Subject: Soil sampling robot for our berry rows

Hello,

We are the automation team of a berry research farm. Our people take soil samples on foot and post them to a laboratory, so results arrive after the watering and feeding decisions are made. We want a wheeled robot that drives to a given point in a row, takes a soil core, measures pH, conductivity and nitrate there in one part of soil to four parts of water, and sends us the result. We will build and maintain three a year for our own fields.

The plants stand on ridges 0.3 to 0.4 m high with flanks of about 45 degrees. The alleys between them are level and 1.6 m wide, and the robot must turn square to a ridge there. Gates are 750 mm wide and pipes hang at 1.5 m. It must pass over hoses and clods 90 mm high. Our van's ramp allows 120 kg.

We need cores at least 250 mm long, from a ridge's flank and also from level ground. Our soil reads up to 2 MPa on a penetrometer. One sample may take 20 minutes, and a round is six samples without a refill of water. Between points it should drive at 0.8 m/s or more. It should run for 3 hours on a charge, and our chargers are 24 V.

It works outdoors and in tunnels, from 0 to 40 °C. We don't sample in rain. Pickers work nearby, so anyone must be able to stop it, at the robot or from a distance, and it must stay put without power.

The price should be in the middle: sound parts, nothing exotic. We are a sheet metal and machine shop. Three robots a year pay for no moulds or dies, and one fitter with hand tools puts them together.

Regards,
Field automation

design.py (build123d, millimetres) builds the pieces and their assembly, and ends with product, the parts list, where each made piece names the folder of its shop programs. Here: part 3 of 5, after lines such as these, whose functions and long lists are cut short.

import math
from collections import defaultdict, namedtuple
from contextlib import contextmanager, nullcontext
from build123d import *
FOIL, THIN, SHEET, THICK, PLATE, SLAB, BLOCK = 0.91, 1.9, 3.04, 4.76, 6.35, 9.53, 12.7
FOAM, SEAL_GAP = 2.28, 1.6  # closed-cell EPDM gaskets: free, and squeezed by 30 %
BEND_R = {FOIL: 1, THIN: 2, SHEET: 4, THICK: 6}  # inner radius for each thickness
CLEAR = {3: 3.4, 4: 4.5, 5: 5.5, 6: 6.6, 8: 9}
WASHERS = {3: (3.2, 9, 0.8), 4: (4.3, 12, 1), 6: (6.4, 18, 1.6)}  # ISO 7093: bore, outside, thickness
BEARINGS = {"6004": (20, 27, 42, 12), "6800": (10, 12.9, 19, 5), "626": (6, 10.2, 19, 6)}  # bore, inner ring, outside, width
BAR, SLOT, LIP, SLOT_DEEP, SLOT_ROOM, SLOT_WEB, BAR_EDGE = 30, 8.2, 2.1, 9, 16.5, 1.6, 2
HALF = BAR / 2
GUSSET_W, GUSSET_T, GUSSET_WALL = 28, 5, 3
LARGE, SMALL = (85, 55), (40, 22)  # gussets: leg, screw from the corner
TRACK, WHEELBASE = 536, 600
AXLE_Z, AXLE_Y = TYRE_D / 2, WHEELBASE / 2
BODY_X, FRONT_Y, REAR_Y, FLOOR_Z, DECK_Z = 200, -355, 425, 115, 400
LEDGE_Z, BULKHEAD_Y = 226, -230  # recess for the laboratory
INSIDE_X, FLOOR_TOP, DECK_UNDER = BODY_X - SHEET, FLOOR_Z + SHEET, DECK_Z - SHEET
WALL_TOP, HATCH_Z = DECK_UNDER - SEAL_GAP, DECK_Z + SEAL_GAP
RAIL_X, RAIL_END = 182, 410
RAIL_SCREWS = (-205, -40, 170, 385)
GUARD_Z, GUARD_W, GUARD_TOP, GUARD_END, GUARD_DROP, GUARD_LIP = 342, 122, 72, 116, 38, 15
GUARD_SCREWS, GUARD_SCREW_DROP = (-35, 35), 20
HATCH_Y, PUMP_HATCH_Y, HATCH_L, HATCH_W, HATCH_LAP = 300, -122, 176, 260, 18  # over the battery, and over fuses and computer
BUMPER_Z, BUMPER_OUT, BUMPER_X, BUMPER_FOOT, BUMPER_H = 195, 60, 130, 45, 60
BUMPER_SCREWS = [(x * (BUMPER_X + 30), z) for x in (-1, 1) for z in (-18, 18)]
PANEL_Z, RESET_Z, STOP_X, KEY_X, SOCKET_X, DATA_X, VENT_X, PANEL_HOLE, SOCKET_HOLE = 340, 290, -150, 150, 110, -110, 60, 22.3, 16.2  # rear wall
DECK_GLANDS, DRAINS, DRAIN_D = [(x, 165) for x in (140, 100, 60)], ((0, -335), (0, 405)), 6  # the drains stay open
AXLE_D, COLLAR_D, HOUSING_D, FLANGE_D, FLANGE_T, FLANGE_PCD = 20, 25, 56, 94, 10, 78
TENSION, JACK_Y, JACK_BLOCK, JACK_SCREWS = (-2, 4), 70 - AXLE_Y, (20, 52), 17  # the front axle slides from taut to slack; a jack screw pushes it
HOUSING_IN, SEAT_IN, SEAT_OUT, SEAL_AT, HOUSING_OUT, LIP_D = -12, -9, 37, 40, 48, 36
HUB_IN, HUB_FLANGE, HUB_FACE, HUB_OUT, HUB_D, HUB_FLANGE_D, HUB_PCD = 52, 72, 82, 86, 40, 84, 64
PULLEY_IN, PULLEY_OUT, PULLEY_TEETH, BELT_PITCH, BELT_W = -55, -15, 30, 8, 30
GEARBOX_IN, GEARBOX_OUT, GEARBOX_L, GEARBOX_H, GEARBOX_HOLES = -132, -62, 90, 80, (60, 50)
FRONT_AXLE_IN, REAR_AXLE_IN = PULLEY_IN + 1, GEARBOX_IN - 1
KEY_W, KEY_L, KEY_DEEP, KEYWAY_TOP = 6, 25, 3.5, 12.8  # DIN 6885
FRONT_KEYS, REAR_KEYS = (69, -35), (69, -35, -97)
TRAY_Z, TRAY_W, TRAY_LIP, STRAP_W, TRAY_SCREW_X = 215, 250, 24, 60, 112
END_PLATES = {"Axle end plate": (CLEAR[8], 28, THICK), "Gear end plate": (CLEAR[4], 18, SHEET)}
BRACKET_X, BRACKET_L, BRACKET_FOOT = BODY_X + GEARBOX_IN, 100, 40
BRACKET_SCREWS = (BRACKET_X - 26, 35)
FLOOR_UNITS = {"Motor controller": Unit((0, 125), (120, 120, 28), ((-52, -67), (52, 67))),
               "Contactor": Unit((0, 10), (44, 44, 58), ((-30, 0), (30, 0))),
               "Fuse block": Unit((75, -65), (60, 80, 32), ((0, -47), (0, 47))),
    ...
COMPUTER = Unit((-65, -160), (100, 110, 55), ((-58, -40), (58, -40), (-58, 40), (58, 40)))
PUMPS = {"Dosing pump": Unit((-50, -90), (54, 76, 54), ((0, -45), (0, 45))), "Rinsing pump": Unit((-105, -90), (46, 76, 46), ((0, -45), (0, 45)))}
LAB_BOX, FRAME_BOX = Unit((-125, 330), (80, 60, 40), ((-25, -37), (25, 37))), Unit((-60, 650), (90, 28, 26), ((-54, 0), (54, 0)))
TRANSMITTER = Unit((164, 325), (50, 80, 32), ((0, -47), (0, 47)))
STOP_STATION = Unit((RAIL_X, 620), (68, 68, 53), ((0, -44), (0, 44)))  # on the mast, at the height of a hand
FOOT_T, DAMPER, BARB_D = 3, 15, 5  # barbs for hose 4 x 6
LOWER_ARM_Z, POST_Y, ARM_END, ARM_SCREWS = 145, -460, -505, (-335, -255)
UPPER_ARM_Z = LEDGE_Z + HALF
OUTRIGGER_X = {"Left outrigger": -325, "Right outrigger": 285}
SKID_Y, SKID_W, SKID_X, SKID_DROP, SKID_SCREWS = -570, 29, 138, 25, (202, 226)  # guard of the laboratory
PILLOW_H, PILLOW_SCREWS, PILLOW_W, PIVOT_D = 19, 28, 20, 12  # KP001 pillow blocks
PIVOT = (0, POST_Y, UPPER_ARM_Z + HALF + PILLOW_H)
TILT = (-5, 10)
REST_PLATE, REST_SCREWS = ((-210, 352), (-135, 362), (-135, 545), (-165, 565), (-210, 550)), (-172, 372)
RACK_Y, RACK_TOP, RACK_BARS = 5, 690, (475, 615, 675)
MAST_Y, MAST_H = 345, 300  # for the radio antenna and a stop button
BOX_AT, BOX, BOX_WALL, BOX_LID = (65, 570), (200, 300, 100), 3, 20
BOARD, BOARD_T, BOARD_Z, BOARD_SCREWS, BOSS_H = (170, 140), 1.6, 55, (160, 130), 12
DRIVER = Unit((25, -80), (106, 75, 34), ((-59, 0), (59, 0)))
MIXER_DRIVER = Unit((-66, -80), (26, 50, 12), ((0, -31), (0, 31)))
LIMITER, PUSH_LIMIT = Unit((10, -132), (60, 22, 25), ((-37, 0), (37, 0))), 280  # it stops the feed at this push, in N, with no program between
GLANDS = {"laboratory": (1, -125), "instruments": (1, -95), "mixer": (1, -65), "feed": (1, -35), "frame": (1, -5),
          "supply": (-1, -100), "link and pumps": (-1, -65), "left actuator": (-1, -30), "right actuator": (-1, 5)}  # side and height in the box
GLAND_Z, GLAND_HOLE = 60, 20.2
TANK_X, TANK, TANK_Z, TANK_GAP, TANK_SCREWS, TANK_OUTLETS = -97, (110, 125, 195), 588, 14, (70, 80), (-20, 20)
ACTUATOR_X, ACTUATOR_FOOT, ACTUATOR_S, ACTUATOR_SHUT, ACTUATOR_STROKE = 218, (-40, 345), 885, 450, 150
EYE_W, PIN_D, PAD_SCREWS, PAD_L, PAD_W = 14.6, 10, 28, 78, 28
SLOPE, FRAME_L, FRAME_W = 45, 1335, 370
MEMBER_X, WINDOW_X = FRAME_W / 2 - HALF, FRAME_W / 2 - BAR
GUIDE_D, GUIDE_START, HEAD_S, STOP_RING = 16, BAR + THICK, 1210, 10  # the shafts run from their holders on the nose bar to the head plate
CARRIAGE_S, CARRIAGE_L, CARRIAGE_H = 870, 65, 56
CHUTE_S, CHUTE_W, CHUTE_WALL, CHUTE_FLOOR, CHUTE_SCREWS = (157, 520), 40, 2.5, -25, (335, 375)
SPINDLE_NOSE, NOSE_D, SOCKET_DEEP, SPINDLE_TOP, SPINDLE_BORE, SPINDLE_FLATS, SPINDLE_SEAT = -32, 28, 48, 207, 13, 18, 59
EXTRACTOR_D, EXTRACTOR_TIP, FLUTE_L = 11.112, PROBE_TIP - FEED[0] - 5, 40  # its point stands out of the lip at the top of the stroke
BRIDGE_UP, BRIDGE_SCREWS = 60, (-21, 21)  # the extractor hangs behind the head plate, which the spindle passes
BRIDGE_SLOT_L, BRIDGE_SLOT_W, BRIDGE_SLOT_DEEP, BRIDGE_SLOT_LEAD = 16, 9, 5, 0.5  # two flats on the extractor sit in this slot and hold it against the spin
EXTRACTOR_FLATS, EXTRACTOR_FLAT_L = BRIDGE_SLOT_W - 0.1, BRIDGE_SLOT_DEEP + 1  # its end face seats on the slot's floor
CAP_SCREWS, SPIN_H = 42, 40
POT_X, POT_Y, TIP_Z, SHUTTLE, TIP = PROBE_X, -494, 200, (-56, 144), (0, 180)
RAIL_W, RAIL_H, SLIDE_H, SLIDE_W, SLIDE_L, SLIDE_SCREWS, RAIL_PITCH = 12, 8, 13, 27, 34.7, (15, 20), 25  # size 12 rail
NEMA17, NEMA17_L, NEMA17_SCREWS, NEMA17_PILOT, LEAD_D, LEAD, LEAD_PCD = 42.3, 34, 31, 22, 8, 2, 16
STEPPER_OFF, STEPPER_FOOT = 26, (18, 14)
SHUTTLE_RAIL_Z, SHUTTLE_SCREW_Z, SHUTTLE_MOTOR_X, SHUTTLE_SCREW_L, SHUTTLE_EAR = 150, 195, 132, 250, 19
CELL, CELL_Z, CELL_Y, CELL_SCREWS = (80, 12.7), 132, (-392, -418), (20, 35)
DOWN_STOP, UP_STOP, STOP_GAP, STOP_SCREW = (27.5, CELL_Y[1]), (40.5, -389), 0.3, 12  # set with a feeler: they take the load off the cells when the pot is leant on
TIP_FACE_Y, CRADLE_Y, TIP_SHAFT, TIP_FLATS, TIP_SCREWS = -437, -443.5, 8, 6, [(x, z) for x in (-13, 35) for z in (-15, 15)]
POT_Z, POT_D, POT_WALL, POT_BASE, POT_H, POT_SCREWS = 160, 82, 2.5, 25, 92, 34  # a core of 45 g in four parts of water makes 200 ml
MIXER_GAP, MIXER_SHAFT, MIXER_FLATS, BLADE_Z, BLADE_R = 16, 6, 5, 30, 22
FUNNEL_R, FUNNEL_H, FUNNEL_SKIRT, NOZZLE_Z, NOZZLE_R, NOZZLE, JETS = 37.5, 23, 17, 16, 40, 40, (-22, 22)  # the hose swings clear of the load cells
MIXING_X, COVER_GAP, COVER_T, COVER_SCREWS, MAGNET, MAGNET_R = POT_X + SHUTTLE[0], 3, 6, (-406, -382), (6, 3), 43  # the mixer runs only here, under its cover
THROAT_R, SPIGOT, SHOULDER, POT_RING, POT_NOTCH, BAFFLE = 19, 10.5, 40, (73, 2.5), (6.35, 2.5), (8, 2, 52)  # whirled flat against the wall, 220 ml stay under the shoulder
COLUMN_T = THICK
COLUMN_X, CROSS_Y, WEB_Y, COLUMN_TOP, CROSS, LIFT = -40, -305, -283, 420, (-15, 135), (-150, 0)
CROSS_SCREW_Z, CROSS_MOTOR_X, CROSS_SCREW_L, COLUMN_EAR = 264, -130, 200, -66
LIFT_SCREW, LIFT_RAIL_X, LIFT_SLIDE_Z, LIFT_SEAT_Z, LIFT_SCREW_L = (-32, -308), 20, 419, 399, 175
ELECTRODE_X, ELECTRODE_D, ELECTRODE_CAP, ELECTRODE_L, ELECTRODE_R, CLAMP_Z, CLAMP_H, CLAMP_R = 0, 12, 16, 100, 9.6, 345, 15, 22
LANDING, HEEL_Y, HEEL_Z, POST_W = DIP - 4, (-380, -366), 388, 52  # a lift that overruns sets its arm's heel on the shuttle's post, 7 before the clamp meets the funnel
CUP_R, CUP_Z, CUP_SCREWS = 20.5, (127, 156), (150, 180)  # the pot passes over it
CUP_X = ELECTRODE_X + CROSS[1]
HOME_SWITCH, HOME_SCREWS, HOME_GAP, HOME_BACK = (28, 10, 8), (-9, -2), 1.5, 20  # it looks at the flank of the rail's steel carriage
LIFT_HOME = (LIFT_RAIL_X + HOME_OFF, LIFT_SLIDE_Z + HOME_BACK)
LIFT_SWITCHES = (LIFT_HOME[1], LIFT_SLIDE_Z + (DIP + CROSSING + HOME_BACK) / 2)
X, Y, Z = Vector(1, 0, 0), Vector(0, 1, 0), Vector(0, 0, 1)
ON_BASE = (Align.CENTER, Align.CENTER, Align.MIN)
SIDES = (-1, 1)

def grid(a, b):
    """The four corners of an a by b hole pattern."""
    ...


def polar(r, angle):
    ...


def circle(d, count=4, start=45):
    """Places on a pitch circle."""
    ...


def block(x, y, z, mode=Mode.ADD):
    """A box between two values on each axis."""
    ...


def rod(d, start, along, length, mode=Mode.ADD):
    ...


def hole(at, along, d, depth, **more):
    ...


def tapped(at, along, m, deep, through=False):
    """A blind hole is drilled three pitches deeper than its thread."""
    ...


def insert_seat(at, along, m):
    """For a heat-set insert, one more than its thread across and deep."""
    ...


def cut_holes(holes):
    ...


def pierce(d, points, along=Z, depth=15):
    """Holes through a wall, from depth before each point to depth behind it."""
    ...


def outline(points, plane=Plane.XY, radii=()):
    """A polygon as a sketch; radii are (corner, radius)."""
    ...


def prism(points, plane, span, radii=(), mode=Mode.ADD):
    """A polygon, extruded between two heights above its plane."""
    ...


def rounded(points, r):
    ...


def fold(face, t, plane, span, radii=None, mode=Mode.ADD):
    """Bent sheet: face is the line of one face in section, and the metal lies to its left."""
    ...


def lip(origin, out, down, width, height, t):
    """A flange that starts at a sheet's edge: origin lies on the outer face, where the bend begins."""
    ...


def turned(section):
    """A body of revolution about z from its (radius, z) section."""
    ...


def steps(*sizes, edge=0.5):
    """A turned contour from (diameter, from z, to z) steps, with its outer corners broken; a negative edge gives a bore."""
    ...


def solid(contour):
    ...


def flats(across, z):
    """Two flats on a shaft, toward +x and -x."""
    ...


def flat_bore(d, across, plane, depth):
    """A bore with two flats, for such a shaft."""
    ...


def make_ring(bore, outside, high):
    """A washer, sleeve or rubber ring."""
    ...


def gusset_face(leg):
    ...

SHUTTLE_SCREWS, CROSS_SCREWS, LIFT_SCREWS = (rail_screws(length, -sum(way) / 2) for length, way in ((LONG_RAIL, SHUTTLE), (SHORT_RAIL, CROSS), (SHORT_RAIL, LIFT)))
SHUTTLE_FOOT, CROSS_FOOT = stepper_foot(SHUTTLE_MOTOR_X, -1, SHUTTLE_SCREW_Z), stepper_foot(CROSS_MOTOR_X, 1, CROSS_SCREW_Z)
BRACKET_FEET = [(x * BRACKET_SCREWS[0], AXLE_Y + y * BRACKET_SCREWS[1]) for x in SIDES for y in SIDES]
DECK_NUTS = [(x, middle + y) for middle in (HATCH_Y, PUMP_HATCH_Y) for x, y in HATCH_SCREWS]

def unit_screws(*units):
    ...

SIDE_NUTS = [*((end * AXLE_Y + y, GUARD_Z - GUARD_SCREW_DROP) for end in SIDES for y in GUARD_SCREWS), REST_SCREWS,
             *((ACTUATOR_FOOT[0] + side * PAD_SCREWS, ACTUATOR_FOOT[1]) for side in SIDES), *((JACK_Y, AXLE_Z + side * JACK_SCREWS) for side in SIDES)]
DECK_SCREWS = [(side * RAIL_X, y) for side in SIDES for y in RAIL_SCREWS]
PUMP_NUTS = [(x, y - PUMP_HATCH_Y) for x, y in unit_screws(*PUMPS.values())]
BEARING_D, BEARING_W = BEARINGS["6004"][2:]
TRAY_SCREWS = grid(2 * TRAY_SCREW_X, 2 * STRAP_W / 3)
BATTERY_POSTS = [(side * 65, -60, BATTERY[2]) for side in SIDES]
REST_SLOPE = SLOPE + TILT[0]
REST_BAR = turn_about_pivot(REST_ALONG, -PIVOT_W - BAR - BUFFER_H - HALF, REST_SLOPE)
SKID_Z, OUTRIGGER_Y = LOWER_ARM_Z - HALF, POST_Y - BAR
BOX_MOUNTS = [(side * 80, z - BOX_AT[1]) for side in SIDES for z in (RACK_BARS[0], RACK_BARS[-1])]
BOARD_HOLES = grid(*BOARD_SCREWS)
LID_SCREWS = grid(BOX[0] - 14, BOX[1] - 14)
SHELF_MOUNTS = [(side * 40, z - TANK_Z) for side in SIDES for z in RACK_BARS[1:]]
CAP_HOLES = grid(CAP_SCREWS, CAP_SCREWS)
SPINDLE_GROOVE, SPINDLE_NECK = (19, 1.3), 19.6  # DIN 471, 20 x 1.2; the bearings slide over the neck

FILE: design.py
EXTRACTOR_L, EXTRACTOR_POINT, FLUTE_WEB, FLUTE_R = HEAD_S + BLOCK + BRIDGE_UP + BRIDGE_SLOT_DEEP - EXTRACTOR_TIP, [(1.5, 0), (6.5, 5)], 0.8, 4
EXTRACTOR_FLAT_SPAN = (EXTRACTOR_L - EXTRACTOR_FLAT_L, EXTRACTOR_L)
EXTRACTOR_TAP = tapped((0, 0, EXTRACTOR_L), -Z, 6, 14)


def make_extractor():
    with BuildPart() as extractor:
        Cylinder(EXTRACTOR_D / 2, EXTRACTOR_L, align=ON_BASE)
        for side in SIDES:  # four facets and two straight flutes make the point cut, and find the spindle's mouth
            for plane in (Plane.YZ, Plane.XZ):
                prism([(side * y, z) for y, z in (*EXTRACTOR_POINT, (EXTRACTOR_POINT[1][0], 0))], plane, (-EXTRACTOR_D, EXTRACTOR_D), mode=Mode.SUBTRACT)
            flute = [(side * FLUTE_WEB, -5), (side * 15, -5), (side * 15, FLUTE_L), (side * FLUTE_WEB, FLUTE_L)]
            prism(flute, Plane.YZ, sorted((side * FLUTE_WEB, side * 10)), [(flute[3], FLUTE_R)], Mode.SUBTRACT)
        flats(EXTRACTOR_FLATS, EXTRACTOR_FLAT_SPAN)
        cut_holes([EXTRACTOR_TAP])
    return extractor.part


SPIN_WORM = (Vector(0, 22, SPIN_H / 2), Vector(*polar(1, -16)))


def make_spin_motor():
    """A worm gear motor; its can leans, to pass between crossbar and drag chain."""
    start, along = SPIN_WORM
    with BuildPart() as motor:
        with BuildSketch():
            RectangleRounded(CARRIAGE_H, CARRIAGE_H, 6)
        extrude(amount=SPIN_H)
        rod(18, start + along * 20, along, 20)
        rod(SPIN_H - 1, start + along * 38, along, 62)
        pierce(26.2, [(0, 0)], depth=SPIN_H)
        for x, y in CAP_HOLES:
            rod(CLEAR[4], (x, y, 0), Z, 5, Mode.SUBTRACT)
            rod(9, (x, y, 5), Z, SPIN_H, Mode.SUBTRACT)
    return motor.part


def make_spin_motor_shaft():
    with BuildPart() as shaft:
        rod(26, (0, 0, 2), Z, SPIN_H - 2)
        flat_bore(SPINDLE_NECK + 0.1, SPINDLE_FLATS + 0.1, Plane.XY, SPIN_H)
    return shaft.part


# ======== Laboratory
SLIDE_HOLES = grid(*SLIDE_SCREWS)
SLIDE_TAPS = [hole((x, y, SLIDE_H), -Z, 3, 3.5, tap=3, tap_depth=3.5) for x, y in SLIDE_HOLES]
NEMA17_HOLES = grid(NEMA17_SCREWS, NEMA17_SCREWS)
STEPPER_TAPS = [tapped((x, y, 0), -Z, 3, 5.5) for x, y in NEMA17_HOLES]
NUT_T, NUT_SEAT, NUT_BARREL = 3.5, 7, 10.2
LEAD_NUT_HOLES = circle(LEAD_PCD, 2, 90)
LEAD_NUT_TAPS = [tapped((x, y, 0), -Z, 3, NUT_T, True) for x, y in LEAD_NUT_HOLES]


def make_rail(length):
    count = int((length - 10) // RAIL_PITCH) + 1
    with BuildPart() as rail:
        half = [(RAIL_W / 2, 0), (RAIL_W / 2, 4.5), (RAIL_W / 2 - 1, 5.5), (RAIL_W / 2, 6.5), (RAIL_W / 2, RAIL_H)]
        prism(half + [(-y, z) for y, z in half[::-1]], Plane.YZ, (-length / 2, length / 2))
        with Locations((0, 0, RAIL_H)), GridLocations(RAIL_PITCH, 1, count, 1):
            CounterBoreHole(1.75, 3, 4.5)
    return rail.part


def make_rail_carriage():
    with BuildPart() as slide:
        block((-SLIDE_L / 2, SLIDE_L / 2), (-SLIDE_W / 2, SLIDE_W / 2), (3, SLIDE_H))
        half = [(RAIL_W / 2 + 0.05, 0), (RAIL_W / 2 + 0.05, 4.55), (RAIL_W / 2 - 0.9, 5.5), (RAIL_W / 2 + 0.05, 6.45), (RAIL_W / 2 + 0.05, RAIL_H + 0.1)]
        prism(half + [(-y, z) for y, z in half[::-1]], Plane.YZ, (-SLIDE_L, SLIDE_L), mode=Mode.SUBTRACT)
        cut_holes(SLIDE_TAPS)
    return slide.part


def make_stepper():
    with BuildPart() as motor:
        block((-NEMA17 / 2, NEMA17 / 2), (-NEMA17 / 2, NEMA17 / 2), (-NEMA17_L, 0))
        chamfer(motor.edges().filter_by(Axis.Z), 4.5)
        rod(NEMA17_PILOT, (0, 0, 0), Z, 2)
        rod(LEAD_D + 0.1, (0, 0, 2), -Z, NEMA17_L - 2, Mode.SUBTRACT)
        cut_holes(STEPPER_TAPS)
    return motor.part


def make_lead_screw(length):
    with BuildPart() as screw:
        turned(solid(steps((LEAD_D, 4.1 - NEMA17_L, length))))
    return screw.part


def make_lead_nut():
    """The flange's seat on z = 0; the barrel points to +z, away from the motor."""
    with BuildPart() as nut:
        turned([(LEAD_D / 2, -NUT_T), (11, -NUT_T), (11, 0), (NUT_BARREL / 2, 0), (NUT_BARREL / 2, 10), (LEAD_D / 2, 10)])
        cut_holes(LEAD_NUT_TAPS)
    return nut.part


def make_stepper_bracket():
    """The motor's face on z = 0, its axis along z; the foot lies on x = -STEPPER_OFF."""
    with BuildPart() as bracket:
        fold([(-STEPPER_OFF, STEPPER_FOOT[0] + 7), (-STEPPER_OFF, 0), (NEMA17 / 2, 0)], SHEET, Plane.XZ, (-NEMA17 / 2, NEMA17 / 2))
        pierce(NEMA17_PILOT + 0.5, [(0, 0)], depth=4)
        pierce(CLEAR[3], NEMA17_HOLES, depth=4)
        pierce(CLEAR[4], [(-STEPPER_OFF, side * STEPPER_FOOT[1], STEPPER_FOOT[0]) for side in SIDES], X, 4)
    return bracket.part


HOME_HOLES = [(x, 0) for x in HOME_SCREWS]


def make_home_switch():
    """It senses toward -y, at its +x end."""
    with BuildPart() as switch:
        Box(*HOME_SWITCH, align=ON_BASE)
        pierce(CLEAR[3], HOME_HOLES)
    return switch.part


# ---- The shuttle's pieces have x = 0 under the pot's axis
SLIDER_Y, SHUTTLE_SCREW_Y, SHELF_T = FRONT_Y - SLIDE_H, FRONT_Y - STEPPER_OFF, 12
CELL_TOP = CELL_Z + CELL[1]
CELL_TAPS = [tapped((side * x, 0, 0), Z, 4, CELL[1], True) for side in SIDES for x in CELL_SCREWS]


STOP_SEATS = [insert_seat((*DOWN_STOP, CELL_Z - 2), -Z, 4), insert_seat((*UP_STOP, CELL_TOP + SHEET + STOP_GAP + STOP_SCREW + 2), -Z, 4)]


def make_shuttle_slider():
    """Carries the cells' fixed ends, the stop screws under and over their live ends, and the post on which the lift can land."""
    back, right, top = (SLIDER_Y - NUT_SEAT, SLIDER_Y), UP_STOP[0] + 5.5, SHUTTLE_RAIL_Z + 18
    post = [(back[1], top), (back[0], top), (back[0], SHUTTLE_SCREW_Z + 12), (back[0] - 9, SHUTTLE_SCREW_Z + 21), (HEEL_Y[0], HEEL_Z + LANDING), (back[1], HEEL_Z + LANDING)]
    with BuildPart() as slider:
        block((-CELL[0] / 2, right), back, (CELL_Z - SHELF_T, top))
        block((-CELL[0] / 2, right), (CELL_Y[1] - 8, SLIDER_Y), (CELL_Z - SHELF_T, STOP_SEATS[0]["at"][2]))
        block((SHUTTLE_EAR + NUT_SEAT, right), (UP_STOP[1] - 6, SLIDER_Y), (CELL_TOP + SHEET + 5, STOP_SEATS[1]["at"][2]))
        prism(post, Plane.YZ, (-POST_W / 2, POST_W / 2))
        block((-CELL[0] / 2, -12), (CELL_Y[1] - 8, SLIDER_Y), (CELL_Z - SHELF_T, CELL_Z))
        block((-CELL[0] / 2, -12), (SLIDER_Y - 16, SLIDER_Y), (CELL_Z, top))  # backs the shelf
        prism([(SLIDER_Y, SHUTTLE_RAIL_Z + 15), (back[0] - 4, SHUTTLE_RAIL_Z + 15), (SHUTTLE_SCREW_Y - 13, SHUTTLE_SCREW_Z - 10), (SHUTTLE_SCREW_Y - 13, SHUTTLE_SCREW_Z + 13), (SLIDER_Y, SHUTTLE_SCREW_Z + 13)],
              Plane.YZ, (SHUTTLE_EAR, SHUTTLE_EAR + NUT_SEAT))
        pierce(NUT_BARREL + 0.6, [(SHUTTLE_EAR, SHUTTLE_SCREW_Y, SHUTTLE_SCREW_Z)], X)
        pierce(CLEAR[3], [(SHUTTLE_EAR, SHUTTLE_SCREW_Y, SHUTTLE_SCREW_Z + z) for _, z in LEAD_NUT_HOLES], X)
        pierce(CLEAR[3], [(x, SLIDER_Y, SHUTTLE_RAIL_Z + z) for x, z in SLIDE_HOLES], Y, NUT_SEAT)
        pierce(CLEAR[4], [(-x, y, CELL_Z) for x in CELL_SCREWS for y in CELL_Y])
        cut_holes(STOP_SEATS + [{**seat, "d": CLEAR[4], "depth": SHELF_T} for seat in STOP_SEATS])
    return slider.part


def make_load_cell():
    with BuildPart() as cell:
        Box(CELL[0], CELL[1], CELL[1], align=ON_BASE)
        pierce(10, [(side * 4, 0, CELL[1] / 2) for side in SIDES], Y)
        cut_holes(CELL_TAPS)
    return cell.part


def make_tip_bracket():
    foot, top = (13, 43), TIP_Z + 22
    start = CELL_TOP + BEND_R[SHEET] + SHEET
    with BuildPart() as bracket:
        fold([(TIP_FACE_Y - SHEET, start + 12), (TIP_FACE_Y - SHEET, CELL_TOP), (CELL_Y[0] + 8, CELL_TOP)], SHEET, Plane.YZ, foot)
        corners = [(foot[0], start + 6), (foot[1], start + 6), (foot[1], top), (-21, top), (-21, TIP_Z - 22), (foot[0], start + 14)]
        prism(corners, Plane.XZ, (-TIP_FACE_Y, SHEET - TIP_FACE_Y), rounded(corners[2:5], 4))
        pierce(14, [(0, TIP_FACE_Y, TIP_Z)], Y, 4)
        pierce(CLEAR[4], [(x, TIP_FACE_Y, TIP_Z + z) for x, z in TIP_SCREWS], Y, 4)
        pierce(CLEAR[4], [(x, y, CELL_TOP) for x in CELL_SCREWS for y in CELL_Y], depth=4)
    return bracket.part


TIP_TAPS = [tapped((x, y, 0), -Z, 4, 7) for x, y in TIP_SCREWS]
TIP_SHOULDER = TIP_FACE_Y - CRADLE_Y
TIP_END = tapped((0, 0, TIP_SHOULDER + THICK - 0.3), -Z, 4, 9)


def make_tip_motor():
    with BuildPart() as motor:
        block((-18, 40), (-20, 20), (-33, 0))
        fillet(motor.edges().filter_by(Axis.Z), 3)
        rod(31.5, (40, 0, -16.5), X, 52)
        rod(22, (0, 0, -33), -Z, 8)  # angle sensor
        rod(13, (0, 0, 0), Z, 1)
        rod(TIP_SHAFT + 0.1, (0, 0, 1), -Z, 29, Mode.SUBTRACT)
        cut_holes(TIP_TAPS)
    return motor.part


def make_tip_motor_shaft():
    with BuildPart() as shaft:
        rod(TIP_SHAFT, (0, 0, -27.9), Z, 27.9 + TIP_END["at"][2])
        flats(TIP_FLATS, (TIP_SHOULDER, 20))
        cut_holes([TIP_END])
    return shaft.part


# ---- The pot's pieces have their origin at the middle of its underside
POT_HOLES = grid(POT_SCREWS, POT_SCREWS)
POT_TAPS = [tapped((x, y, 0), Z, 3, 10) for x, y in POT_HOLES]
MIXER_SEAT, MIXER_BEARING = BEARINGS["626"][2:]
SEAL_D, SEAL_Z = 16, 2 * MIXER_BEARING + 4
WEEP = hole((-POT_D / 2, 0, SEAL_Z - 2), X, 3, (POT_D - SEAL_D) / 2 + 1)  # what passes the seal runs out here, above the bearings
POT_OUTSIDE, POT_GROOVE = steps((POT_D, 0, POT_H)), (POT_D - 1.6, POT_H - FUNNEL_SKIRT + 1, 4)  # diameter, from, width
POT_SEATS = steps((MIXER_SEAT - 0.05, 0, 2 * MIXER_BEARING), (SEAL_D, 2 * MIXER_BEARING, SEAL_Z + 7), (7, SEAL_Z + 7, POT_BASE), edge=-0.3)[:-2] + [(3.5, POT_BASE)]
POT_INSIDE = [(POT_D / 2 - POT_WALL - 4, POT_BASE), (POT_D / 2 - POT_WALL, POT_BASE + 4), (POT_D / 2 - POT_WALL, POT_H - 2), (POT_D / 2 - POT_WALL + 0.7, POT_H)]


def make_cradle():
    back, pivot, wide = CRADLE_Y - POT_Y, TIP_Z - POT_Z, 24
    with BuildPart() as cradle:
        fold([(-wide, -THICK), (back, -THICK), (back, pivot + 14)], THICK, Plane.YZ, (-wide, wide))
        for side in SIDES:
            prism([(side * wide, 12), (side * 12, pivot + 14), (side * wide, pivot + 14)], Plane.XZ, (-back, THICK - back), mode=Mode.SUBTRACT)
        pierce(14, [(0, 0)], depth=THICK)
        pierce(CLEAR[3], POT_HOLES, depth=THICK)
        flat_bore(TIP_SHAFT + 0.15, TIP_FLATS + 0.15, Plane((0, back, pivot), x_dir=X, z_dir=Y), THICK)
    return cradle.part


def make_pot():
    with BuildPart() as pot:
        turned(POT_OUTSIDE + (POT_SEATS + POT_INSIDE)[::-1])
        with Locations((0, 0, POT_GROOVE[1])):
            add(make_ring(POT_GROOVE[0], POT_D + 1, POT_GROOVE[2]), mode=Mode.SUBTRACT)
        block((-POT_NOTCH[0] / 2, POT_NOTCH[0] / 2), (0, POT_D), (POT_H - POT_NOTCH[1], POT_H), Mode.SUBTRACT)  # keys the funnel
        cut_holes([*POT_TAPS, WEEP])
    return pot.part


MIXER_FACE = -THICK - MIXER_GAP
MIXER_FOOT, MIXER_SOCKET = MIXER_FACE + 2, (4, 11)
MIXER_TOP = BLADE_Z + FOIL - 0.1
MIXER_OUTSIDE = steps((10, MIXER_FOOT, 0), (MIXER_SHAFT, 0, MIXER_TOP), edge=0.2)
MIXER_END = tapped((0, 0, MIXER_TOP), -Z, 3, 7)
MIXER_SET = tapped((5, 0, MIXER_FOOT + 5), -X, 3, 3.7, True)


def make_mixer_shaft():
    with BuildPart() as shaft:
        turned(solid(MIXER_OUTSIDE))
        rod(MIXER_SOCKET[0], (0, 0, MIXER_FOOT), Z, MIXER_SOCKET[1], Mode.SUBTRACT)
        flats(MIXER_FLATS, (BLADE_Z, MIXER_TOP))
        cut_holes([MIXER_END, MIXER_SET])
    return shaft.part


def make_v_ring():
    """Turns with the shaft; its lip runs on the pot's floor, z = 0, and flings grit off the seal below."""
    with BuildPart() as ring:
        turned([(2.8, 3.4), (2.8, 1.3), (4.8, -0.2), (5.1, 0.1), (3.8, 1.5), (5, 1.5), (5, 3.4)])
    return ring.part


def make_blade():
    """One wing is bent up and one down; the lower one stands 3 mm over the pot's floor."""
    knee, wide = 12, 5
    with BuildPart() as blade:
        fold([(-BLADE_R, -2), (-knee, 0), (knee, 0), (BLADE_R - 2, 6)], FOIL, Plane.YZ, (-wide, wide))
        flat_bore(MIXER_SHAFT + 0.15, MIXER_FLATS + 0.15, Plane.XY, 2)
    return blade.part


def make_mixer_motor():
    with BuildPart() as motor:
        with BuildSketch():
            RectangleRounded(POT_SCREWS + 8, POT_SCREWS + 8, 4)
        extrude(amount=-3)
        rod(36, (0, 0, 0), -Z, 24)
        rod(MIXER_SOCKET[0] + 0.1, (0, 0, 0), -Z, 20, Mode.SUBTRACT)
        pierce(CLEAR[3], POT_HOLES)
    return motor.part


def make_mixer_motor_shaft():
    with BuildPart() as shaft:
        rod(MIXER_SOCKET[0], (0, 0, -19.9), Z, 31.9)
    return shaft.part


NOZZLE_SEAT = insert_seat((*polar(NOZZLE_R, NOZZLE), NOZZLE_Z), -Vector(*polar(1, NOZZLE)), 5)
SPIGOT_GROOVE = (-SPIGOT + 2.1, -SPIGOT + 5.5)


def make_funnel():
    """The pot's lid, on its rim at z = 0. Its underside turns the whirling slurry back; with the pot upside down it falls to the throat all round, and the jets rinse it from below."""
    r, spigot, floor, wall = POT_D / 2, POT_D / 2 - POT_WALL - 0.3, POT_RING[0] / 2, 1.8
    bore, outside, collar, barb, catch = r + 0.3, r + 1.8, -3, r - 0.6, POT_GROOVE[1] + POT_GROOVE[2] - POT_H - 0.3
    throat = (spigot - 1.5 - THROAT_R) * math.tan(math.radians(SHOULDER)) - SPIGOT
    lid = [(THROAT_R, throat), (spigot - 1.5, -SPIGOT), (spigot - 0.6, -SPIGOT), (spigot, 0.8 - SPIGOT), (spigot, SPIGOT_GROOVE[0]), (floor, SPIGOT_GROOVE[0]), (floor, SPIGOT_GROOVE[1]),
           (spigot, SPIGOT_GROOVE[1]), (spigot, 0), (bore, 0), (bore, collar), (outside, collar), (outside, 3)]
    flare = [(THROAT_R + 5, 3), (THROAT_R + 5, throat + 3), (FUNNEL_R + wall, FUNNEL_H - 1), (FUNNEL_R + wall, FUNNEL_H), (FUNNEL_R, FUNNEL_H), (THROAT_R, throat + 0.5)]
    with BuildPart() as latch:  # two of them, with a square ledge; a thumb lifts each by its flared end
        section = [(bore, collar), (bore, catch), (barb, catch), (barb, catch - 0.8), (bore, catch - 2.6), (bore + 3, -FUNNEL_SKIRT - 3), (outside + 3, -FUNNEL_SKIRT - 2.4), (outside, catch - 2), (outside, collar)]
        revolve(outline(section, Plane.XZ), Axis.Z, 16)
    with BuildPart() as baffle:
        block((floor - BAFFLE[0], floor), (-BAFFLE[1] / 2, BAFFLE[1] / 2), (-BAFFLE[2], SPIGOT_GROOVE[1]))
    with BuildPart() as funnel:
        turned(lid + flare)
        split(bisect_by=Plane((0, 4 - FUNNEL_R, FUNNEL_H), z_dir=(0, *polar(1, 90 + SLOPE + TILT[1]))), keep=Keep.BOTTOM)  # passes under the frame at its steepest
        block((0.3 - POT_NOTCH[0] / 2, POT_NOTCH[0] / 2 - 0.3), (spigot - 1, bore + 0.5), (0.4 - POT_NOTCH[1], 0))  # it seats only with this tab in the rim's notch
        with PolarLocations(0, 2, start_angle=-8):
            add(latch.part)
        with PolarLocations(0, 3):
            add(baffle.part)
        rod(10, NOZZLE_SEAT["at"], NOZZLE_SEAT["along"], 15)
        rod(3, NOZZLE_SEAT["at"], NOZZLE_SEAT["along"], 12, Mode.SUBTRACT)
        for jet in JETS:  # they go down through the throat
            rod(2, (*polar(NOZZLE_R - 11, NOZZLE), NOZZLE_Z), (*polar(-1, NOZZLE + jet), -0.7), 9, Mode.SUBTRACT)
        cut_holes([NOZZLE_SEAT])
        rod(MAGNET[0] + 4, (0, MAGNET_R, 2), Z, FUNNEL_H - 2)
        rod(MAGNET[0] + 0.2, (0, MAGNET_R, FUNNEL_H), -Z, MAGNET[1], Mode.SUBTRACT)
    return funnel.part


def make_magnet():
    with BuildPart() as magnet:
        turned(solid(steps((MAGNET[0], 0, MAGNET[1]), edge=0.15)))
    return magnet.part


COVER_Z, COVER_FOOT = POT_Z + POT_H + FUNNEL_H + COVER_GAP, UPPER_ARM_Z + HALF
FUNNEL_SWITCH = (MIXING_X - 8, POT_Y + MAGNET_R, COVER_Z + COVER_T)
COVER_SEATS = [insert_seat(Vector(FUNNEL_SWITCH) + X * x, -Z, 3) for x in HOME_SCREWS]


def make_mixing_cover():
    """On the left upper arm. Under it no finger gets into the funnel, nor the funnel off the pot; only there the funnel's magnet closes the switch that enables the mixer."""
    left, right, front, top = MIXING_X - 37, POT_X - CHUTE_W / 2 - 2, POT_Y - 30, COVER_Z + COVER_T
    foot = (COVER_SCREWS[0] - 12, COVER_SCREWS[1] + 12)
    plate = [(left, front), (right, front), (right, POT_Y + MAGNET_R), (left + 22, COVER_SCREWS[0] + 8), (left, COVER_SCREWS[0] + 8)]
    with BuildPart() as cover:
        prism(plate, Plane.XY, (COVER_Z, top), rounded(plate[1:4], 5))
        prism([(POT_Y - 16, top), (POT_Y + 20, top + 12), (foot[0], top + 12), (COVER_SCREWS[0] + 8, top)], Plane.YZ, (left, left + 6))  # rib
        split(bisect_by=Plane((0, front, COVER_Z + 1), z_dir=(0, *polar(1, 90 + SLOPE + TILT[1]))), keep=Keep.BOTTOM)  # clears the frame at its steepest
        block((HALF - RAIL_X - 2, left), foot, (COVER_FOOT, top))
        block((2 - RAIL_X - HALF, left), foot, (COVER_FOOT, COVER_FOOT + GUSSET_T))
        pierce(CLEAR[6], [(-RAIL_X, y, COVER_FOOT) for y in COVER_SCREWS])
        cut_holes(COVER_SEATS + [{**seat, "d": CLEAR[3], "depth": COVER_T} for seat in COVER_SEATS])
    return cover.part


VALVE_L = 20


def make_check_valve():
    """Keeps the tank, up to 0.5 m higher, from running out when the pumps stand."""
    with BuildPart() as valve:
        turned([(1, -4), (2.5, -4), (2.5, 0), (4.5, 0), (4.5, 12), (BARB_D / 2, 12), (BARB_D / 2, VALVE_L), (1, VALVE_L)])
    return valve.part


# ---- The electrode stage's pieces have x = 0 over the middle of the cross carriage
COLUMN_FOOT, CROSS_SCREW_Y = LEDGE_Z + SLIDE_H, BULKHEAD_Y - STEPPER_OFF
LIFT_RAIL_Z = LIFT_SLIDE_Z + sum(LIFT) / 2 + 1  # clear of the foot's bend
ARM_BACK, ARM_X = WEB_Y - SLIDE_H, ELECTRODE_X - COLUMN_X
ELECTRODES = [(ARM_X + x, POT_Y + y) for x, y in circle(2 * ELECTRODE_R, 3, 270)]
CLAMP_SEATS = [insert_seat(Vector(ARM_X, POT_Y, CLAMP_Z + CLAMP_H / 2) + Vector(*polar(CLAMP_R, a)), -Vector(*polar(1, a)), 3) for a in (270, 30, 150)]


def make_column():
    """Its foot is as wide as its web."""
    corner, face = BEND_R[COLUMN_T] + COLUMN_T, WEB_Y + COLUMN_T
    left, right, low, top = COLUMN_EAR + corner, LIFT_HOME[0] + 7, COLUMN_FOOT + corner, COLUMN_TOP - corner
    shelf, head = LIFT_SCREW[0] + NEMA17 / 2 + 4, LIFT_HOME[1] + 16
    with BuildPart() as column:
        prism([(left, low), (right, low), (right, head), (shelf, head), (shelf, top), (left, top)], Plane.XZ, (-face, -WEB_Y))
        lip(((left + 2 + right) / 2, face, low), -Z, -Y, right - left - 2, face - CROSS_Y + 16, COLUMN_T)
        lip((LIFT_SCREW[0], face, top), Z, -Y, NEMA17, face - LIFT_SCREW[1] + NEMA17 / 2, COLUMN_T)
        lip((left, WEB_Y, CROSS_SCREW_Z), -X, Y, 24, CROSS_SCREW_Y - WEB_Y + 13, COLUMN_T)
        pierce(CLEAR[3], [(x, CROSS_Y + y, COLUMN_FOOT) for x, y in SLIDE_HOLES] + [(LIFT_SCREW[0] + x, LIFT_SCREW[1] + y, COLUMN_TOP) for x, y in NEMA17_HOLES], depth=6)
        pierce(NEMA17_PILOT + 0.5, [(*LIFT_SCREW, COLUMN_TOP)], depth=6)
        pierce(NUT_BARREL + 0.6, [(COLUMN_EAR, CROSS_SCREW_Y, CROSS_SCREW_Z)], X, 6)
        pierce(CLEAR[3], [(COLUMN_EAR, CROSS_SCREW_Y, CROSS_SCREW_Z + z) for _, z in LEAD_NUT_HOLES], X, 6)
        pierce(3, [(LIFT_RAIL_X, WEB_Y, LIFT_RAIL_Z + z) for z in LIFT_SCREWS] + [(LIFT_HOME[0], WEB_Y, height - z) for height in LIFT_SWITCHES for z in HOME_SCREWS], Y, 6)
    return column.part


def make_electrode_arm():
    """Over the pot its heel lands on the shuttle's post before the electrodes can reach the blade, so that an overrun loads neither funnel nor scale."""
    neck = [(ARM_BACK, LIFT_SEAT_Z), (ARM_BACK, LIFT_SLIDE_Z + 14), (POT_Y + 38, CLAMP_Z + 51), (POT_Y + 15, CLAMP_Z + 28), (POT_Y + 15, CLAMP_Z), (POT_Y + CLAMP_R - 1, CLAMP_Z), (POT_Y + 36, CLAMP_Z + 34)]
    with BuildPart() as arm:
        block((LIFT_RAIL_X - 15, ARM_X + 5), (ARM_BACK - NUT_SEAT, ARM_BACK), (LIFT_SEAT_Z, LIFT_SLIDE_Z + 14))
        block((LIFT_SCREW[0] - 12, ARM_X), (LIFT_SCREW[1] - 12, ARM_BACK), (LIFT_SEAT_Z, LIFT_SEAT_Z + NUT_SEAT))
        prism(neck, Plane.YZ, (ARM_X - 5, ARM_X + 5))
        block((ARM_X - 5, ARM_X + 5), HEEL_Y, (HEEL_Z, HEEL_Z + 10))
        rod(2 * CLAMP_R, (ARM_X, POT_Y, CLAMP_Z), Z, CLAMP_H)
        pierce(ELECTRODE_D + 0.3, [(x, y, CLAMP_Z) for x, y in ELECTRODES], depth=CLAMP_H)
        pierce(CLEAR[3], [(LIFT_RAIL_X + x, ARM_BACK, LIFT_SLIDE_Z + z) for z, x in SLIDE_HOLES], Y, NUT_SEAT)
        pierce(NUT_BARREL + 0.6, [(*LIFT_SCREW, LIFT_SEAT_Z)])
        pierce(CLEAR[3], [(LIFT_SCREW[0] + x, LIFT_SCREW[1], LIFT_SEAT_Z) for _, x in LEAD_NUT_HOLES])
        cut_holes(CLAMP_SEATS + [{**seat, "d": CLEAR[3], "depth": CLAMP_R - ELECTRODE_R} for seat in CLAMP_SEATS])
    return arm.part


def make_electrode():
    """Its cap rests on z = 0."""
    tip = 23 - ELECTRODE_L
    with BuildPart() as electrode:
        turned(solid([(3, tip), (ELECTRODE_D / 2, tip + 4), (ELECTRODE_D / 2, 0), (ELECTRODE_CAP / 2, 0), (ELECTRODE_CAP / 2, 17), (2.5, 23)]))
    return electrode.part


def make_storage_cup():
    """Keeps the electrodes wet; its tab lies against the arm post."""
    face = RAIL_X - HALF - CUP_X
    with BuildPart() as cup:
        rod(2 * CUP_R, (0, 0, CUP_Z[0]), Z, CUP_Z[1] - CUP_Z[0])
        block((face - 5, face), (-6, POST_Y - POT_Y + 11), (CUP_Z[0] + 10, CUP_SCREWS[1] + 9))
        block((0, face), (-6, 6), (CUP_Z[0] + 10, CUP_Z[1]))
        rod(2 * CUP_R - 5, (0, 0, CUP_Z[0] + 3), Z, CUP_Z[1], Mode.SUBTRACT)
        pierce(CLEAR[6], [(face, POST_Y - POT_Y, z) for z in CUP_SCREWS], X, 6)
    return cup.part


# ======== Putting it together: where each copy stands, what it moves with, and in which order it goes in
class Bench:
    places, bodies, joins, order, standard = defaultdict(list), defaultdict(list), [], [], {}
    origin, body, steps, beyond = Location(), "carrier", order, []


@contextmanager
def on(origin=Location(), body=None):
    """Within it, places count from this origin and new copies belong to this body."""
    before = Bench.origin, Bench.body
    Bench.origin, Bench.body = Bench.origin * origin, body or Bench.body
    yield
    Bench.origin, Bench.body = before


@contextmanager
def reached_by(*moves):
    """What goes in within it comes round a corner: these moves continue its way out."""
    before, Bench.beyond = Bench.beyond, [direction(move) for move in moves]
    yield
    Bench.beyond = before


def at(point, z=Z, x=None):
    return Location(Plane(Vector(point), x_dir=x, z_dir=z))


def point(*p):
    return [round(c, 3) for c in (Bench.origin * Pos(Vector(*p))).position]


def direction(way):
    return [round(c, 5) for c in (Bench.origin * Pos(Vector(way))).position - Bench.origin.position]


def new(piece, place=Location(), body=None):
    Bench.places[piece].append(Bench.origin * place)
    name = f"{piece}-{len(Bench.places[piece])}"
    Bench.bodies[body or Bench.body].append(name)
    return name


def step(names, way=None, travel=60, **more):
    """way is the side that they come from, or a list of moves from their place outward."""
    if isinstance(way, list):
        more["path"] = [direction(move) for move in way]
    elif way is not None and Bench.beyond:
        more["path"] = [direction(way * travel), *Bench.beyond]
    elif way is not None:
        more.update({"from": direction(way), "travel": travel})
    Bench.steps.append({"put": names, **more})
    return names


def put(piece, place=Location(), way=None, travel=60, body=None, **more):
    return step([new(piece, place, body)], way, travel, **more)[0]


def put_unit(parts, place, way=None, travel=60):
    """The parts of one bought unit, each as (piece, body)."""
    return step([new(piece, place, body) for piece, body in parts], way, travel)


@contextmanager
def group(way, travel=100):
    """What is put within it is built aside, and goes in as a whole."""
    outer, Bench.steps = Bench.steps, []
    yield
    name = Bench.steps[0]["put"][0].lower() + " group"
    outer.append({"group": name, "steps": Bench.steps})
    Bench.steps = outer
    step(["@" + name], way, travel)


def join(how, piece, *others):
    Bench.joins += [[piece, other, how] for other in others]


def screws(kind, m, length, points, out):
    piece = f"{kind} M{m}x{length}" + (", nylon patch" if kind != CAP or length <= 1.5 * m else "")  # locked: these have a short grip, or turn
    Bench.standard[piece] = {"bought": f"{SCREW_STANDARDS[kind]} M{m}x{length}", **(A2 if kind in (BUTTON, SET) else {"finish": "zinc steel"})}
    return step([new(piece, at(p, out)) for p in points], out, length + 5)


SCREW_STANDARDS = {"Cap screw": "ISO4762", "Button screw": "ISO7380", "Hexagon bolt": "ISO4017", "Set screw": "ISO4026"}
CAP, BUTTON, HEXAGON, SET = SCREW_STANDARDS
A2 = {"material": "stainless steel 304", "finish": "stainless steel"}


def raised(points, z):
    return [(x, y, z) for x, y in points]


def hammer_nuts(points, out, along):
    """Each drops into the slot under its point, and turns a quarter."""
    for p in points:
        put("Hammer nut", at(Vector(p) - out * LIP, out, along), out, 12, turn={"at": point(p), "axis": direction(out), "angle": 90})


def slot_screws(points, out, grip, kind=BUTTON):
    """The longest M6 screw that stays clear of the slot's floor."""
    length = max(n for n in (10, 12, 16, 20) if n - grip <= SLOT_DEEP - 0.8)
    screws(kind, 6, length, [Vector(p) + out * grip for p in points], out)


def bolt_on(piece, place, points, out, along, grip, kind=BUTTON, travel=60):
    """A piece on the face of a profile."""
    hammer_nuts(points, out, along)
    name = put(piece, place, out, travel)
    slot_screws(points, out, grip, kind)
    return name


def bolt_on_plastic(piece, place, points, out, along, grip, travel=60, washer="Large washer M6"):
    """The same, with a large washer under each head."""
    hammer_nuts(points, out, along)
    put(piece, place, out, travel)
    step([new(washer, at(Vector(p) + out * grip, out)) for p in points], out, 10)
    slot_screws(points, out, grip + WASHERS[6][2], CAP)

def gusset(size, where, a, b, aside=None, tapped_leg=False):
    """In the corner of two profiles, its legs along a and b. One that lies inside the frame goes in from the side named aside."""
    name, slant = "Large gusset" if size == LARGE else "Small gusset", (a + b).normalized()
    first, second = Vector(where) + a * size[1], Vector(where) + b * size[1]
    with reached_by(aside * 60) if aside else nullcontext():
        hammer_nuts([first], b, a)
        hammer_nuts([] if tapped_leg else [second], a, b)
    bracket = put(name, at(where, b, a), aside or slant, 35)
    for place, out, leg in ((first, b, a), (second, a, b)):
        with reached_by(leg * 35, aside * 60) if aside else nullcontext():
            slot_screws([place], out, GUSSET_T, CAP)
    join("snap", put(name + " cap", at(where, b, a) * Location(gusset_face(size[0])), [slant * 10, aside * 60] if aside else slant, 14), bracket)


def clinch(sheet, points, out, m=6, kind="Clinch nut"):
    for nut in step([new(f"{kind} M{m}", at(p, out)) for p in points], out, 8):
        join("press", nut, sheet)


def set_insert(seat, piece):
    """Returns the place of its mouth."""
    mouth = at(seat["at"], -Vector(seat["along"]))
    with on(mouth):
        join("press", put(f"Insert M{seat['d'] - 1}", way=Z, travel=10), piece)  # set hot
    return mouth


def fit_valve(seat, piece):
    with on(set_insert(seat, piece)):
        put("Check valve", way=Z, travel=10)


def glands(points, out, wall, way_in):
    """Each from outside, with its nut behind the wall."""
    step([new("Cable gland", at(p, out, out.cross(Y))) for p in points], out, 20)
    step([new("Panel nut M20", at(Vector(p) - out * wall, -out, out.cross(Y))) for p in points], [out * -12, way_in])


def bearing(size, place, way, shaft_body, travel=60):
    return put_unit([(f"Bearing {size} outer ring", None), (f"Bearing {size} inner ring", shaft_body)], place, way, travel)


def end_screw(m, length, place, plate=None):
    """Holds a hub on the end of its shaft."""
    with on(place):
        piece, thick = (plate, END_PLATES[plate][2]) if plate else (f"Large washer M{m}", WASHERS[m][2])
        put(piece, way=Z, travel=10)
        screws(BUTTON, m, length, [(0, 0, thick)], Z)


def boxed_unit(piece, unit, z, length=8, travel=320):
    with on(Pos(*unit.at, z)):
        put(piece, way=Z, travel=travel)
        screws(CAP, 4, length, raised(unit.screws, FOOT_T), Z)


# ---- Tub and front arms
def fit_tub():
    pan = put("Belly pan")
    clinch(pan, raised(unit_screws(*FLOOR_UNITS.values()), FLOOR_Z), -Z, 4)
    clinch(pan, [(x, FRONT_Y + SHEET, z) for x, z in SHUTTLE_FOOT], Y, 4)
    clinch(pan, [(x, REAR_Y - SHEET, BUMPER_Z + z) for x, z in BUMPER_SCREWS], -Y)
    with group(Z):
        bulkhead = put("Bulkhead")
        clinch(bulkhead, [(x, BULKHEAD_Y + SHEET, z) for x, z in CROSS_FOOT + unit_screws(LAB_BOX, TRANSMITTER)], Y, 4)
    join("weld", pan, bulkhead)
    for side, piece in zip(SIDES, ("Left side panel", "Right side panel")):
        with group(X * side):
            panel = put(piece)
            clinch(panel, [(side * INSIDE_X, y, z) for y, z in SIDE_NUTS], X * -side)
            clinch(panel, [(side * RAIL_X, y, WALL_TOP - SHEET) for y in RAIL_SCREWS], -Z)
        join("weld", panel, pan, bulkhead)
    put("Bumper", Pos(0, REAR_Y, BUMPER_Z), Y)
    screws(BUTTON, 6, 12, [(x, REAR_Y + THICK, BUMPER_Z + z) for x, z in BUMPER_SCREWS], Y)


def fit_arms():
    for side, outrigger in zip(SIDES, OUTRIGGER_X):
        x, holes = side * RAIL_X, [(side * INSIDE_X, y, UPPER_ARM_Z) for y in ARM_SCREWS]
        with group(-Y, 140):
            put("Upper arm", at((x, ARM_END, UPPER_ARM_Z), Y, Z))
            hammer_nuts(holes, X * side, Y)
            put("Arm post", at((x, POST_Y, LOWER_ARM_Z - HALF), Z, Y), -Z)
            screws(CAP, 8, 40, [(x, POST_Y, UPPER_ARM_Z + HALF - SLOT_DEEP)], Z)
            put("Lower arm", at((x, POST_Y + HALF, LOWER_ARM_Z), Y, Z), Y)
            put(outrigger, at((x - side * HALF, POST_Y - BAR, LOWER_ARM_Z), X * side, -Y), -Y)
            screws(CAP, 8, 70, [(x, POST_Y - BAR - HALF + SLOT_DEEP, LOWER_ARM_Z)], -Y)
        slot_screws(holes, X * side, SHEET)
        with reached_by(Y * 150, X * -side * 60, Z * 320):
            screws(BUTTON, 8, 20, [(x, FRONT_Y + SHEET, LOWER_ARM_Z)], Y)
        feet = [(x, POST_Y + end * PILLOW_SCREWS, UPPER_ARM_Z + HALF) for end in SIDES]
        hammer_nuts(feet, Z, Y)
        put_unit([("Pillow block", None), ("Pillow block insert", "frame")], Pos(x, *PIVOT[1:]), Z)
        slot_screws(feet, Z, GUSSET_T, CAP)
    bolt_on("Skid guard", Location(), [(side * x, OUTRIGGER_Y, SKID_Z) for side in SIDES for x in SKID_SCREWS], -Z, X, THICK)


# ---- Wheel drive
WHEELS = {f"{hand} {place} wheel": (side, end) for side, hand in zip(SIDES, ("left", "right")) for end, place in zip(SIDES, ("front", "rear"))}


def axle_place(side, end):
    return at((side * BODY_X, end * AXLE_Y, AXLE_Z), X * side, Z * side)


def into_tub(side, end):
    """From an axle's inner end to the open top, as seen from that axle."""
    return Z * -(40 if end < 0 else 130), Y * (150 * end), X * (side * 320)


def fit_axles():
    for wheel, (side, end) in WHEELS.items():
        keys = FRONT_KEYS if end < 0 else REAR_KEYS
        with on(axle_place(side, end)):
            with group(Z, 160):
                housing = put("Bearing housing")
                join("press", bearing("6004", Pos(0, 0, SEAT_IN), Z, wheel)[0], housing)
                put("Axle spacer", Pos(0, 0, SEAT_IN + BEARING_W), Z, body=wheel)
                join("press", bearing("6004", Pos(0, 0, SEAT_OUT - BEARING_W), Z, wheel)[0], housing)
                put("Bore circlip", Pos(0, 0, SEAT_OUT), Z, 20)
                join("press", put("Axle seal", Pos(0, 0, SEAL_AT), Z, 20), housing)
                put("Front axle" if end < 0 else "Rear axle", way=Z, travel=200, body=wheel)
                step([new("Axle key", Pos(AXLE_D / 2 - KEY_DEEP, 0, z), wheel) for z in keys], X, 40)
            with reached_by(*into_tub(side, end)):
                put("Nut ring", Pos(0, 0, -SHEET - PLATE), -Z, 50)
            screws(CAP, 6, 20, raised(circle(FLANGE_PCD), FLANGE_T), Z)
            with on(body=wheel):
                put("Hub", way=Z)
                end_screw(8, 20, Pos(0, 0, HUB_OUT), "Axle end plate")
                with reached_by(*into_tub(side, end)):
                    put("Pulley" if end < 0 else "Plain pulley", way=-Z, travel=50)
    for side in SIDES:  # with the axle slack, the belt is looped over the front pulley and slid onto the plain one; then the jack screw draws it taut
        put("Drive belt", at((side * (BODY_X + (PULLEY_IN + PULLEY_OUT) / 2), 0, AXLE_Z), X, Y), in_place="wound")
        with on(at((side * BODY_X, JACK_Y, AXLE_Z), X * side, Y)):
            put("Jack block", way=Z)
            screws(BUTTON, 6, 20, [(0, end * JACK_SCREWS, BLOCK) for end in SIDES], Z)
            screws(HEXAGON, 6, 40, [(FLANGE_D / 2 - AXLE_Y - JACK_Y + 40, 0, BLOCK / 2)], X)
    for wheel, (side, end) in WHEELS.items():
        with on(axle_place(side, end)):
            if end > 0:
                put_unit([("Drive motor", None), ("Drive motor shaft", wheel)], Location(), -Z, 82)
            with on(body=wheel), reached_by(*(into_tub(side, end) if end < 0 else ())):
                end_screw(8, 20, at((0, 0, (FRONT_AXLE_IN if end < 0 else REAR_AXLE_IN) - 1), -Z), "Axle end plate")
    for side in SIDES:
        with on(at((side * BRACKET_X, AXLE_Y, 0), Z, X * side)):
            with group([X * -14, Z * 320]):
                bracket = put("Motor bracket")
                clinch(bracket, [(BRACKET_SCREWS[0] - BRACKET_X, end * BRACKET_SCREWS[1], FLOOR_TOP + SHEET) for end in SIDES], Z)
                clinch(bracket, [(x - BRACKET_X, y, TRAY_Z - SHEET) for x, y in TRAY_SCREWS[2:]], -Z)
            screws(HEXAGON, 6, 12, [(-SHEET, y, AXLE_Z + z) for y, z in grid(*GEARBOX_HOLES)], -X)
    screws(BUTTON, 6, 12, raised(BRACKET_FEET, FLOOR_Z), -Z)


def fit_wheels():
    for wheel, (side, end) in WHEELS.items():
        with on(at((side * BODY_X, end * AXLE_Y, GUARD_Z), Z, X * side)):
            put("Mudguard", way=X)
            screws(BUTTON, 6, 10, [(SHEET, y, -GUARD_SCREW_DROP) for y in GUARD_SCREWS], X)
        with on(body=wheel):
            middle = (side * TRACK / 2, end * AXLE_Y, AXLE_Z)
            step([new("Rim", at(middle, X * side, Z * side)), new("Tyre", at(middle, X, Z))], X * side, 150)
            with on(axle_place(side, end)):
                screws(CAP, 8, 12, raised(circle(HUB_PCD), HUB_FACE + 3), Z)


# ---- Electrics in the tub, deck, rack
def fit_electrics():
    for piece, unit in FLOOR_UNITS.items():
        boxed_unit(piece, unit, FLOOR_TOP)
    with on(Pos(*COMPUTER.at, FLOOR_TOP)):
        step([new("Damper", Pos(*p)) for p in COMPUTER.screws], Z, 320)
        put("Computer", Pos(0, 0, DAMPER), Z, 320)
        for z, out in ((-SHEET, -Z), (DAMPER + FOOT_T, Z)):
            step([new("Lock nut M4", at(p, out)) for p in raised(COMPUTER.screws, z)], out, 12)
    for x, z, parts, nut in ((STOP_X, RESET_Z, ("Reset button",), 22), (STOP_X, PANEL_Z, ("Stop button", "Stop button head"), 22), (KEY_X, PANEL_Z, ("Key switch", "Switch key"), 22),
                             (SOCKET_X, PANEL_Z, ("Charging socket",), 16), (DATA_X, PANEL_Z, ("Data socket",), 16), (VENT_X, PANEL_Z, ("Vent plug",), 20)):
        with on(at((x, REAR_Y, z), Y, X)):
            put_unit([(piece, None) for piece in parts], Location(), Z, 70)
            put(f"Panel nut M{nut}", at((0, 0, -SHEET), -Z), [Z * -60, X * (-x / 2), Y * (z - PANEL_Z - 100)])
    with on(Pos(0, AXLE_Y, TRAY_Z)):
        put("Battery tray", way=Z, travel=220)
        with on(Pos(0, 0, SHEET)):
            join("press", put("Battery", way=Z, travel=220), *step([new("Terminal boot", Pos(post)) for post in BATTERY_POSTS], Z, 20))
        for side in SIDES:
            with on(at((0, 0, SHEET), Z, X * side)), group(Z, 220):
                join("glue", put("Battery strap"), put("Battery pad", way=-Z, travel=10))
        screws(CAP, 6, 12, raised(TRAY_SCREWS, SHEET + THIN), Z)


def fit_deck():
    step([new("Large washer M6", Pos(*p)) for p in raised(DECK_SCREWS, WALL_TOP)], Z)
    with group(Z):
        deck = put("Deck", Pos(0, 0, DECK_UNDER))
        clinch(deck, raised(DECK_NUTS, DECK_UNDER), -Z, 4, "Blind nut")
        join("glue", put("Deck gasket", Pos(0, 0, DECK_UNDER - FOAM), -Z), deck)
        glands(raised(DECK_GLANDS, DECK_Z), Z, SHEET, Z * -20)
    with group(Z), on(Pos(0, HATCH_Y, HATCH_Z)):
        join("glue", put("Hatch"), put("Hatch gasket", Pos(0, 0, -FOAM), -Z))
    with group(Z):
        with on(Pos(0, PUMP_HATCH_Y, HATCH_Z)):
            hatch = put("Pump hatch")
            clinch(hatch, raised(PUMP_NUTS, 0), -Z, 4, "Blind nut")
            join("glue", hatch, put("Hatch gasket", Pos(0, 0, -FOAM), -Z))
        for piece, unit in PUMPS.items():
            boxed_unit(piece, unit, HATCH_Z + THIN)
    screws(BUTTON, 4, 12, raised(DECK_NUTS, HATCH_Z + THIN), Z)
    top = DECK_Z + BAR
    for side in SIDES:
        put("Deck rail", at((side * RAIL_X, BULKHEAD_Y, DECK_Z + HALF), Y, Z), Z)
        screws(CAP, 6, 35, [(side * RAIL_X, y, top - SLOT_DEEP) for y in RAIL_SCREWS], Z)
    with group(Z):
        put("Rack post", at((-RAIL_X, RACK_Y, top), Z, -X))
        step([new("Rack bar", at((HALF - RAIL_X, RACK_Y, z), X, Z)) for z in RACK_BARS], X)
        put("Rack post", at((RAIL_X, RACK_Y, top), Z, X), X)
        for side in SIDES:
            screws(CAP, 8, 40, [(side * (RAIL_X + HALF - SLOT_DEEP), RACK_Y, z) for z in RACK_BARS], X * side)
    for side in SIDES:
        gusset(SMALL, (side * RAIL_X, RACK_Y + HALF, top), Y, Z)
    put("Antenna mast", Pos(RAIL_X, MAST_Y, top), Z)
    gusset(SMALL, (RAIL_X, MAST_Y - HALF, top), -Y, Z)
    put("Radio antenna", Pos(RAIL_X, MAST_Y, top + MAST_H), Z)
    fit_stop_station(at((STOP_STATION.at[0], MAST_Y + HALF, STOP_STATION.at[1]), Y, X))


def fit_stop_station(place):
    with on(place):
        hammer_nuts(raised(STOP_STATION.screws, 0), Z, Y)
        step([new("Stop station"), new("Stop station head", Pos(0, 0, STOP_STATION.size[2]))], Z)
        slot_screws(raised(STOP_STATION.screws, 0), Z, FOOT_T)


BOX_PLACE, SHELF_PLACE = at((BOX_AT[0], RACK_Y + HALF, BOX_AT[1]), Y, -X), Pos(TANK_X, RACK_Y + HALF, TANK_Z)


def fit_rack():
    with on(BOX_PLACE):
        bolt_on_plastic("Control box", Location(), BOX_MOUNTS, Z, X, BOX_WALL, 30, "Sealing washer")
        for side in SIDES:
            glands([(side * BOX[0] / 2, y, GLAND_Z) for wall, y in GLANDS.values() if wall == side], X * side, BOX_WALL, Z * 60)
        with on(Pos(0, BOARD_Z, BOX_WALL + BOSS_H)):
            put("Module board", way=Z, travel=90)
            screws(CAP, 3, 8, raised(BOARD_HOLES, BOARD_T), Z)
        boxed_unit("Feed driver", DRIVER, BOX_WALL + BOSS_H, 12)
        boxed_unit("Mixer driver", MIXER_DRIVER, BOX_WALL + BOSS_H, 12)
        boxed_unit("Thrust limiter", LIMITER, BOX_WALL + BOSS_H, 12)
        put("Control box lid", way=Z, travel=25)
        screws(CAP, 4, 30, raised(LID_SCREWS, BOX[2]), Z)
    with on(SHELF_PLACE):
        bolt_on("Tank shelf", Location(), [(x, 0, z) for x, z in SHELF_MOUNTS], Y, X, SHEET)
        with on(Pos(0, TANK_GAP + TANK[1] / 2)):
            put("Tank", way=Z)
            screws(CAP, 5, 10, raised(grid(*TANK_SCREWS), -SHEET), -Z)


def fit_rest():
    up, along = Vector(0, *polar(1, REST_SLOPE + 90)), Vector(0, *polar(1, REST_SLOPE))
    for side in SIDES:
        rail = Vector(side * (RAIL_X + HALF), REST_SCREWS[0], DECK_Z + HALF)
        hammer_nuts([rail], X * side, Y)
        put("Sleeve 3", at(rail, X * side), X * side)
        put("Rest plate", Pos(side * (BODY_X + PLATE / 2) - PLATE / 2, 0, 0), X * side)
        screws(BUTTON, 6, 16, [(side * (BODY_X + PLATE), REST_SCREWS[0], z) for z in (REST_SCREWS[1], rail.Z)], X * side)
    put("Rest bar", at((-BODY_X, *REST_BAR), X, up), up)
    for side in SIDES:
        screws(BUTTON, 8, 25, [(side * (BODY_X + PLATE), *REST_BAR)], X * side)
        seat = Vector(side * MEMBER_X, *REST_BAR) + up * HALF
        hammer_nuts([seat], up, X)
        put("Buffer", at(seat, up, along), up)
        with on(at((side * BODY_X, *ACTUATOR_FOOT), X * side, Y)):
            put("Actuator pad", way=Z)
            screws(BUTTON, 6, 16, [(end * PAD_SCREWS, 0, SLAB) for end in SIDES], Z)


# ---- Laboratory
def fit_rail(piece, place, holes, carriage, body):
    with on(place):
        step([new(piece), new(piece + " carriage", Pos(carriage, 0), body)], Z)
        screws(CAP, 3, 8, [(x, 0, RAIL_H - 4.5) for x in holes], Z)


def fit_home_switch(place, piece="Home switch"):
    with on(place):
        put(piece, way=Z)
        screws(BUTTON, 3, 12, raised(HOME_HOLES, HOME_SWITCH[2]), Z)


def stepper(axis, nut_at, nut_body, way=None, travel=60):
    """Motor, screw and nut, along z from the motor's face."""
    step([new(f"{axis} motor"), new(f"{axis} screw", body=f"{axis.lower()} screw"), new(f"{axis} nut", Pos(0, 0, nut_at), nut_body)], way, travel)


def stepper_on_bracket(axis, nut_at, nut_body):
    stepper(axis, nut_at, nut_body)
    put("Stepper bracket", way=Z, travel=300)
    screws(BUTTON, 3, 8, raised(NEMA17_HOLES, SHEET), Z)
